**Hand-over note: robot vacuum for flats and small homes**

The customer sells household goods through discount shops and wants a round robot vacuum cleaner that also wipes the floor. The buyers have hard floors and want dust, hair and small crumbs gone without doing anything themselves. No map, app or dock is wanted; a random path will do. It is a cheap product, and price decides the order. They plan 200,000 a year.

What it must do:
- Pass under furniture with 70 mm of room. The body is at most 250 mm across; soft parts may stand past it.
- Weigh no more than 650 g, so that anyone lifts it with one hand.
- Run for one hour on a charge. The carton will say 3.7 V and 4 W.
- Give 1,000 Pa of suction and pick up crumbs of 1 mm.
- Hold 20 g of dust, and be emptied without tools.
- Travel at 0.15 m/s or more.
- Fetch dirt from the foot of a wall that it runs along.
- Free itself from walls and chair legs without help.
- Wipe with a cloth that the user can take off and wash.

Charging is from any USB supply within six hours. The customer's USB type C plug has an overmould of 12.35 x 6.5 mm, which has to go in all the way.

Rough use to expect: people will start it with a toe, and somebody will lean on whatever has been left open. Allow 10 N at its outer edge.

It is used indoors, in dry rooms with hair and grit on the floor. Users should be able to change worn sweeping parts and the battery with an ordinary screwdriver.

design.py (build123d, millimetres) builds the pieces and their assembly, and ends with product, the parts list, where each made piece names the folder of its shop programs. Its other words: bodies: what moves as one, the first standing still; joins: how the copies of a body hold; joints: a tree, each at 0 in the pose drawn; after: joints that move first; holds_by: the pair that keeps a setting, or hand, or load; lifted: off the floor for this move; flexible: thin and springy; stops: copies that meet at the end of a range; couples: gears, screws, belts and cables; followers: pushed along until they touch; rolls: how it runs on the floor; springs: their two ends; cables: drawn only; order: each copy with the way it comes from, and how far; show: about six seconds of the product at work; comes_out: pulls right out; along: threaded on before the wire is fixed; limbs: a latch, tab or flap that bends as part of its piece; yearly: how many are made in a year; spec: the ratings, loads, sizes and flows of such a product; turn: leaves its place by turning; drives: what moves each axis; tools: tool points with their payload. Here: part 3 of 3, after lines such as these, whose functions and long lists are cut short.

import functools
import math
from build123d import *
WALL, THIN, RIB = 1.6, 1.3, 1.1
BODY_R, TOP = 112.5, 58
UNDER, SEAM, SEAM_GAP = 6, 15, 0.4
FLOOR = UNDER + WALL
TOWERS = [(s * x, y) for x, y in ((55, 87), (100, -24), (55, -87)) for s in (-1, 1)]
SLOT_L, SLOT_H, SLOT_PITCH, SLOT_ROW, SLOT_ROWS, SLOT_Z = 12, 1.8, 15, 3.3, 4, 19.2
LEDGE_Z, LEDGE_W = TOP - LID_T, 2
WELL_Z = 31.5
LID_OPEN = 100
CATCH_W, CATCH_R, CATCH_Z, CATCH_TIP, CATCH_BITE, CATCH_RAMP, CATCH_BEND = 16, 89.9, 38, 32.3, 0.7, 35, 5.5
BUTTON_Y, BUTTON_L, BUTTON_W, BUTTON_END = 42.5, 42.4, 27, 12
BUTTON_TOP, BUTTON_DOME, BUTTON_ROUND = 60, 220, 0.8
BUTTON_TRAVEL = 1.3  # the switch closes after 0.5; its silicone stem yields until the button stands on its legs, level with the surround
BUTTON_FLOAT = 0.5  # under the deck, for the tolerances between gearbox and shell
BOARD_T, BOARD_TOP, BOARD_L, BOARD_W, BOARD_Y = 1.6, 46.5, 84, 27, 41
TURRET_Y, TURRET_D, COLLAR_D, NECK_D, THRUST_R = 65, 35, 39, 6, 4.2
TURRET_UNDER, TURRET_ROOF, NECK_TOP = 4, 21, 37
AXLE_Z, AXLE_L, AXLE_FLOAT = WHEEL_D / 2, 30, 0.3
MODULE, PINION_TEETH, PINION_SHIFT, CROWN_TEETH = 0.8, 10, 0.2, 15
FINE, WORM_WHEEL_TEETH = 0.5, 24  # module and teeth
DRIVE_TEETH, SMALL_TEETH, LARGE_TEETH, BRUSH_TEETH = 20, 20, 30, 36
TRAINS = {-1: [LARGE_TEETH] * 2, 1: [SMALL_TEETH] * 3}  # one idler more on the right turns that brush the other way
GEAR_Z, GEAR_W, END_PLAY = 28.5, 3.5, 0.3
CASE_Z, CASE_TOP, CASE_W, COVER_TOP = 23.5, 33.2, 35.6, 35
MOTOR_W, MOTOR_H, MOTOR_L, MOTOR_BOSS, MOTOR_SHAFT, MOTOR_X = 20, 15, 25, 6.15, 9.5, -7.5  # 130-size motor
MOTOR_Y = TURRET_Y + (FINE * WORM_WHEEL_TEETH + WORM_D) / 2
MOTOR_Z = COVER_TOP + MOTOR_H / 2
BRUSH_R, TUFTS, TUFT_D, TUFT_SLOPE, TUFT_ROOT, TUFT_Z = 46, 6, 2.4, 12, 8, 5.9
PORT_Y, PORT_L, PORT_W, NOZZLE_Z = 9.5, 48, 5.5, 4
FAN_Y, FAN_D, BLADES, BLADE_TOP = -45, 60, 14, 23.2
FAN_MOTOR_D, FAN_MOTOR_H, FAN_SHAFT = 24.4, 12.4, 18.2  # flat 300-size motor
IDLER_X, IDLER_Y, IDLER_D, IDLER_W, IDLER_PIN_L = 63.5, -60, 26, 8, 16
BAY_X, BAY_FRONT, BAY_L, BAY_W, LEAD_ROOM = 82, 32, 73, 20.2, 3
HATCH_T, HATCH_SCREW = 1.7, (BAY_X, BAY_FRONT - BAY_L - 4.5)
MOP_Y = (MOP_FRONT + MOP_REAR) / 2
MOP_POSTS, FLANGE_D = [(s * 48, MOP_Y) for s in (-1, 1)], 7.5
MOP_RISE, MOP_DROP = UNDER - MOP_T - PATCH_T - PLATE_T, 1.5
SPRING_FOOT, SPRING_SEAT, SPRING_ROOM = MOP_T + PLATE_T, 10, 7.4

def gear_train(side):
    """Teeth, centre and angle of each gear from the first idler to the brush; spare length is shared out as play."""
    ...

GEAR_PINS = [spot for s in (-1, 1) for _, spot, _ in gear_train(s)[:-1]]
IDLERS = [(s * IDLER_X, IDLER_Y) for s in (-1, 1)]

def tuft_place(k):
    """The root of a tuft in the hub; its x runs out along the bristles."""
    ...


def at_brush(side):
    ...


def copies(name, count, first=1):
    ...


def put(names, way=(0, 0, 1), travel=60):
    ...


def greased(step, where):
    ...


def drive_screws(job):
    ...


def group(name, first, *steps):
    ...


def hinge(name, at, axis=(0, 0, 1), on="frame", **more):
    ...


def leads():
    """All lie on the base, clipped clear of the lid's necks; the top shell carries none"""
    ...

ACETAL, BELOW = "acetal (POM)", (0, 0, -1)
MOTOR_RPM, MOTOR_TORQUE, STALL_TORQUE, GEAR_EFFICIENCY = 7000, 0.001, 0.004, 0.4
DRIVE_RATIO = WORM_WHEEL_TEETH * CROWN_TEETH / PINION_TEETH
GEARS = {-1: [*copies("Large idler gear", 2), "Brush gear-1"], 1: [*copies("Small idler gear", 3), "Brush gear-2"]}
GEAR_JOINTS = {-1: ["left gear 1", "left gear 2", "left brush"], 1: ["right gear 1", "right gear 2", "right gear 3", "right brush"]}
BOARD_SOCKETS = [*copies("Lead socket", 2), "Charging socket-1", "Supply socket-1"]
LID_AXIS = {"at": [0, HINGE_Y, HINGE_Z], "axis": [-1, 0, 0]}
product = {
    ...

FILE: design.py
    "joins": [
        *[[part, "Axle-1", "press"] for part in ("Crown gear-1", *copies("Drive wheel", 2))],
        *[[f"Tyre-{k}", f"Drive wheel-{k}", "press"] for k in (1, 2)],
        *[[part, "Drive shaft-1", "press"] for part in ("Pinion-1", "Worm wheel-1")],
        ["Worm-1", "Drive rotor-1", "press"], ["Impeller-1", "Fan rotor-1", "press"], ["Light pipe-1", "Start button-1", "glue"],
        # A tuft is driven into its hole doubled over a wire staple
        *[[bristles, f"Brush hub-{k // TUFTS + 1}", "press"] for k, bristles in enumerate(copies("Bristle tuft", 2 * TUFTS))],
        ["Bin cover-1", "Dust bin-1", "snap"], ["Filter seal-1", "Dust bin-1", "press"],
        ["Filter cloth-1", "Filter frame-1", "glue"], ["Filter seal-1", "Filter frame-1", "glue"],
        ["Inlet gasket-1", "Inlet duct-1", "glue"], ["Fan gasket-1", "Fan cover-1", "glue"], ["Cell pad-1", "Battery hatch-1", "glue"],
        # Each patch is a closed hook-and-loop pair, which parts when the mop is peeled off
        *[join for patch in copies("Hook patch", 2) for join in ([patch, "Mop plate-1", "glue"], ["Mop cloth-1", patch, "sew"])],
        *[[part, "Main board-1", "solder"] for part in ("Tact switch-1", *BOARD_SOCKETS)],
        # A plug is held by its contacts and a small detent
        *[[socket.replace("socket", "plug"), socket, "press"] for socket in BOARD_SOCKETS], ["Supply plug-2", "Cell socket-1", "press"],
    ],
    "joints": [
        {**hinge("swivel", (0, TURRET_Y, (CASE_Z + NECK_TOP) / 2)), "moves": "turret"},
        hinge("axle", (0, TURRET_Y, AXLE_Z), (-1, 0, 0), on="turret"),
        hinge("drive shaft", (0, TURRET_Y, GEAR_Z)),
        hinge("drive rotor", (MOTOR_X, MOTOR_Y, MOTOR_Z), (1, 0, 0)),
        *[hinge(joint, (*spot, GEAR_Z)) for s in (-1, 1) for joint, (_, spot, _) in zip(GEAR_JOINTS[s], gear_train(s))],
        *[hinge(f"{side} idler", (x, y, IDLER_D / 2), (-1, 0, 0)) for side, (x, y) in zip(("left", "right"), IDLERS)],
        hinge("fan", (0, FAN_Y, FLOOR + FAN_MOTOR_H)),
        # The floor carries the mop; it hangs on its screws' flanges only when the robot is lifted.
        {"name": "mop", "type": "slide", "on": "frame", "moves": "mop", "at": [0, MOP_Y, SPRING_SEAT], "axis": [0, 0, 1], "range": [-MOP_DROP, MOP_RISE], "holds_by": "load", "lifted": True},
        hinge("lid", LID_AXIS["at"], LID_AXIS["axis"], range=[0, LID_OPEN], after={"lid catch": CATCH_BEND}),
        {"name": "bin", "type": "slide", "on": "frame", "moves": "bin", "at": [0, FAN_Y, WELL_Z], "axis": [0, 0, 1], "range": [0, 45], "comes_out": True, "holds_by": "hand",
         "after": {"lid catch": CATCH_BEND, "lid": LID_OPEN}},
        {"name": "button", "type": "slide", "on": "frame", "moves": "button", "at": [0, BUTTON_Y, TOP], "axis": [0, 0, -1], "range": [-BUTTON_FLOAT, BUTTON_TRAVEL],
         "holds_by": ["Switch stem-1", "Tact switch-1"]},  # it lies on the stem, which the switch's own spring holds up
        {"name": "switch", "type": "slide", "on": "frame", "moves": "switch", "at": [0, BUTTON_Y, BOARD_TOP + 3], "axis": [0, 0, -1], "range": [0, BUTTON_TRAVEL],
         "holds_by": ["Switch stem-1", "Tact switch-1"]},
    ],
    "limbs": [{"name": "lid catch", "of": "Lid-1", "box": [[-CATCH_W / 2 - 1, -CATCH_R - 2.5, CATCH_TIP - 1], [CATCH_W / 2 + 1, 2.5 - CATCH_R, LEDGE_Z - 0.2]],
               "at": [0, 0.7 - CATCH_R, LEDGE_Z], "axis": [1, 0, 0], "range": [0, CATCH_BEND]}],

    "stops": [
        {"joint": "lid", "at": 0, "between": ["Lid-1", "Top shell-1"]}, {"joint": "lid", "at": LID_OPEN, "between": ["Lid-1", "Top shell-1"]},
        {"joint": "bin", "at": 0, "between": ["Dust bin-1", "Top shell-1"]},
        {"joint": "button", "at": -BUTTON_FLOAT, "between": ["Start button-1", "Top shell-1"]},
        {"joint": "button", "at": BUTTON_TRAVEL, "between": ["Start button-1", "Gearbox cover-1"]},
        {"joint": "mop", "at": -MOP_DROP, "between": ["Mop screw-1", "Base-1"]}, {"joint": "mop", "at": MOP_RISE, "between": ["Mop plate-1", "Base-1"]},
    ],
    "springs": [{"copy": f"Mop spring-{k}", "from": ["frame", [x, y, SPRING_SEAT]], "to": ["mop", [x, y, SPRING_FOOT]]} for k, (x, y) in enumerate(MOP_POSTS, 1)],
    "followers": [{"joint": "switch", "between": ["Switch stem-1", "Start button-1"], "toward": -1}],
    "couples": [
        # On open floor the two locked wheels keep the turret's heading on the floor, by some 15 mN m of scrub, and the body swings in behind it
        {"follows": "drive shaft", "drive": "axle", "ratio": CROWN_TEETH / PINION_TEETH, "between": ["Pinion-1", "Crown gear-1"]},
        {"follows": "drive rotor", "drive": "drive shaft", "ratio": WORM_WHEEL_TEETH, "between": ["Worm-1", "Worm wheel-1"]},
        *[{"follows": joint, "drive": driver, "ratio": -before / teeth, "between": [gear, mate]}
          for s in (-1, 1) for joint, driver, gear, mate, teeth, before in
          zip(GEAR_JOINTS[s], ["drive shaft", *GEAR_JOINTS[s]], GEARS[s], ["Worm wheel-1", *GEARS[s]], [*TRAINS[s], BRUSH_TEETH], [DRIVE_TEETH, *TRAINS[s]])],
    ],
    "rolls": {"along": [0, 1, 0], "wheels": [["axle", "Tyre-1", "Tyre-2"], ["left idler", "Idler wheel-1"], ["right idler", "Idler wheel-2"]], "driven_by": "axle"},
    "drives": [
        # All that the drive motor gives is stated at the axle; the brushes take about half of it on the way
        {"joint": "axle", "by": ["Drive motor-1", "Drive rotor-1"], "rated": MOTOR_TORQUE * DRIVE_RATIO * GEAR_EFFICIENCY, "peak": STALL_TORQUE * DRIVE_RATIO * GEAR_EFFICIENCY,
         "speed": round(6 * MOTOR_RPM / DRIVE_RATIO), "brake": False},
        {"joint": "fan", "by": ["Fan motor-1", "Fan rotor-1"], "rated": MOTOR_TORQUE, "peak": STALL_TORQUE, "speed": 60000, "brake": False},
    ],
    "tools": [{"on": "Dust bin-1", "at": [0, -10, WELL_Z + WALL], "payload_kg": 0.02}],
    # Rails: VBAT, 3.7 V 1.1 A (1.5 A fuse, 3 A plugs), from the cell through its plug under the hatch and the three-core lead (plus, minus, thermistor) to BT1.
    #        VBUS, 5 V 0.3 A, from the USB socket on the charging board through its lead to J2 and the charger U1.
    # Drive motor (wheels and both brushes): 0.5 A, 1.4 to 2 A stalled; low-side MOSFET Q1, shunt R12, lead from J3.
    # Fan motor: 0.6 A, about 2 A stalled; MOSFET Q2, shunt R14, lead from J4.
    # Controller U2 ramps the motors up one after the other, and stops both when either shunt shows over 1.1 A for a second (a tangled brush,
    # a jammed fan): 2.6 A at most pass the cell's plugs until then. The start button's switch SW1 stops them too. No brakes, encoders or floor sensors.
    # U2 is loaded with its program through TP1; the program itself is left out
    "cables": leads(),
    "order": [
        {"put": ["Base-1"]},
        put("Scraper lip-1"), put("Inlet duct-1"), drive_screws("duct"), put("Inlet gasket-1"),
        put(copies("Mop spring", 2), BELOW, 20), put("Mop plate-1", BELOW, 20), put(copies("Mop screw", 2), travel=30),
        *[step for k in (1, 2) for step in (group(f"idler {k}", f"Idler wheel-{k}", put(f"Idler pin-{k}", (1, 0, 0), 20)), put(f"@idler {k}"))],
        put(copies("Wheel hood", 2)), drive_screws("hoods"),
        put(["Fan motor-1", "Fan rotor-1"]), put("Fan motor clamp-1"), drive_screws("fan clamp"), put("Impeller-1"),
        put("Fan cover-1"), drive_screws("fan cover"), put("Fan gasket-1"),
        put("Charging board-1"), drive_screws("charging board"),
        *[group(f"wheel {k}", f"Drive wheel-{k}", put(f"Tyre-{k}", (s, 0, 0), 10)) for k, s in ((1, -1), (2, 1))],
        group("wheel set", "Axle-1", put("Crown gear-1", (1, 0, 0), 20), put("@wheel 2", (1, 0, 0), 20), put("@wheel 1", (-1, 0, 0), 20)),
        group("pinion shaft", "Drive shaft-1", put("Pinion-1", BELOW, 10)),
        group("turret", "Turret body-1", greased(put("@pinion shaft", BELOW, 40), "the shaft's journal")),
        {"group": "motor", "steps": [{"put": ["Drive motor-1", "Drive rotor-1"]}, put("Worm-1", (1, 0, 0), 15)]},
        group("gearbox", "Gearbox case-1", put(copies("Gear pin", len(GEAR_PINS))), greased(put("@turret", BELOW, 40), "neck and thrust face"), put("Worm wheel-1"),
              *[greased(put(gear), "teeth and bearing") for s in (-1, 1) for gear in GEARS[s]], put("Gearbox cover-1"), drive_screws("gear cover"),
              greased(put("@motor"), "0.3 g on worm, worm wheel and the shaft's tip"), put("Motor cap-1"), drive_screws("motor cap"),
              # the wheels go in last, so that an anvil reaches the shaft's foot
              greased(put("@wheel set", BELOW, 30), "crown gear and the axle's ends"), put("Turret cap-1", BELOW, 20), drive_screws("turret")),
        put("@gearbox"), drive_screws("gearbox"), put("Exhaust grille-1"),
        # the supply lead's plug goes up through the pocket's outlet ahead of its in-line socket
        put("Battery cell-1", BELOW, 30), group("cell plug", "Cell socket-1", put("Supply plug-2", (0, 1, 0), 10)), put("@cell plug", BELOW, 20),
        group("hatch", "Battery hatch-1", put("Cell pad-1")),
        {"put": ["@hatch"], "turn": {"at": [BAY_X, BAY_FRONT, UNDER + HATCH_T], "axis": [1, 0, 0], "angle": 12}, "path": [[0, -3, -0.6], [0, 0, -20]]}, drive_screws("hatch"),
        # the board is plugged in the open, the cell last, and the robot is run before it is closed
        group("board", "Main board-1", put(["Tact switch-1", "Switch stem-1"]), put(BOARD_SOCKETS)), put("@board"), drive_screws("main board"),
        put(["Lead plug-1", "Charging plug-1"], (-1, 0, 0), 10), put(["Lead plug-2", "Supply plug-1"], (1, 0, 0), 10),
        group("button", "Start button-1", put("Light pipe-1", BELOW, 20)), put("@button"),
        group("filter", "Filter frame-1", put("Filter cloth-1"), put("Filter seal-1", BELOW, 10)),
        group("bin", "Dust bin-1", put("@filter"), put("Bin cover-1")),
        group("top", "Top shell-1", put("@bin"),
              {"put": ["Lid-1"], "turn": {**LID_AXIS, "angle": LID_OPEN - 2}, "path": [[0, -5, -2.4], [0, -8.2, 0], [0, 0, 40]]},
              put(copies("Keeper", 2), BELOW), drive_screws("keepers")),
        put("@top"), put(copies("Shell screw", len(TOWERS)), BELOW, 50),
        *[group(f"brush {n + 1}", f"Brush hub-{n + 1}", *[put(f"Bristle tuft-{n * TUFTS + k + 1}", tuple((at_brush(s) * tuft_place(k)).x_axis.direction), 15) for k in range(TUFTS)])
          for n, s in enumerate((-1, 1))],
        put("@brush 1", BELOW, 20), put("@brush 2", BELOW, 20), drive_screws("brushes"),
        group("mop", "Mop cloth-1", put(copies("Hook patch", 2))), put("@mop", BELOW, 20),
    ],
    "show": [
        {"move": {"button": BUTTON_TRAVEL}, "seconds": 0.3}, {"move": {"button": 0}, "seconds": 0.2},
        {"move": {"axle": 720, "fan": 2400}, "seconds": 1.2, "steady": True}, {"move": {"swivel": 360, "fan": 4800}, "seconds": 1.2},
        {"move": {"axle": 1440, "fan": 7200}, "seconds": 1.2, "steady": True},
        {"move": {"lid catch": CATCH_BEND}, "seconds": 0.2}, {"move": {"lid": LID_OPEN}, "seconds": 0.9}, {"move": {"bin": 45}, "seconds": 0.9},
    ],
    "spec": {"size": [None, None, BUTTON_TOP], "grams": 510, "volts": 3.7, "watts": 4, "run_hours": 1,
             "flows": [{"of": "air", "bar": 0.01, "in": [0, PORT_Y, NOZZLE_Z + 0.8], "out": [0, 1 - BODY_R, SLOT_Z], "bore": 6}]},
}
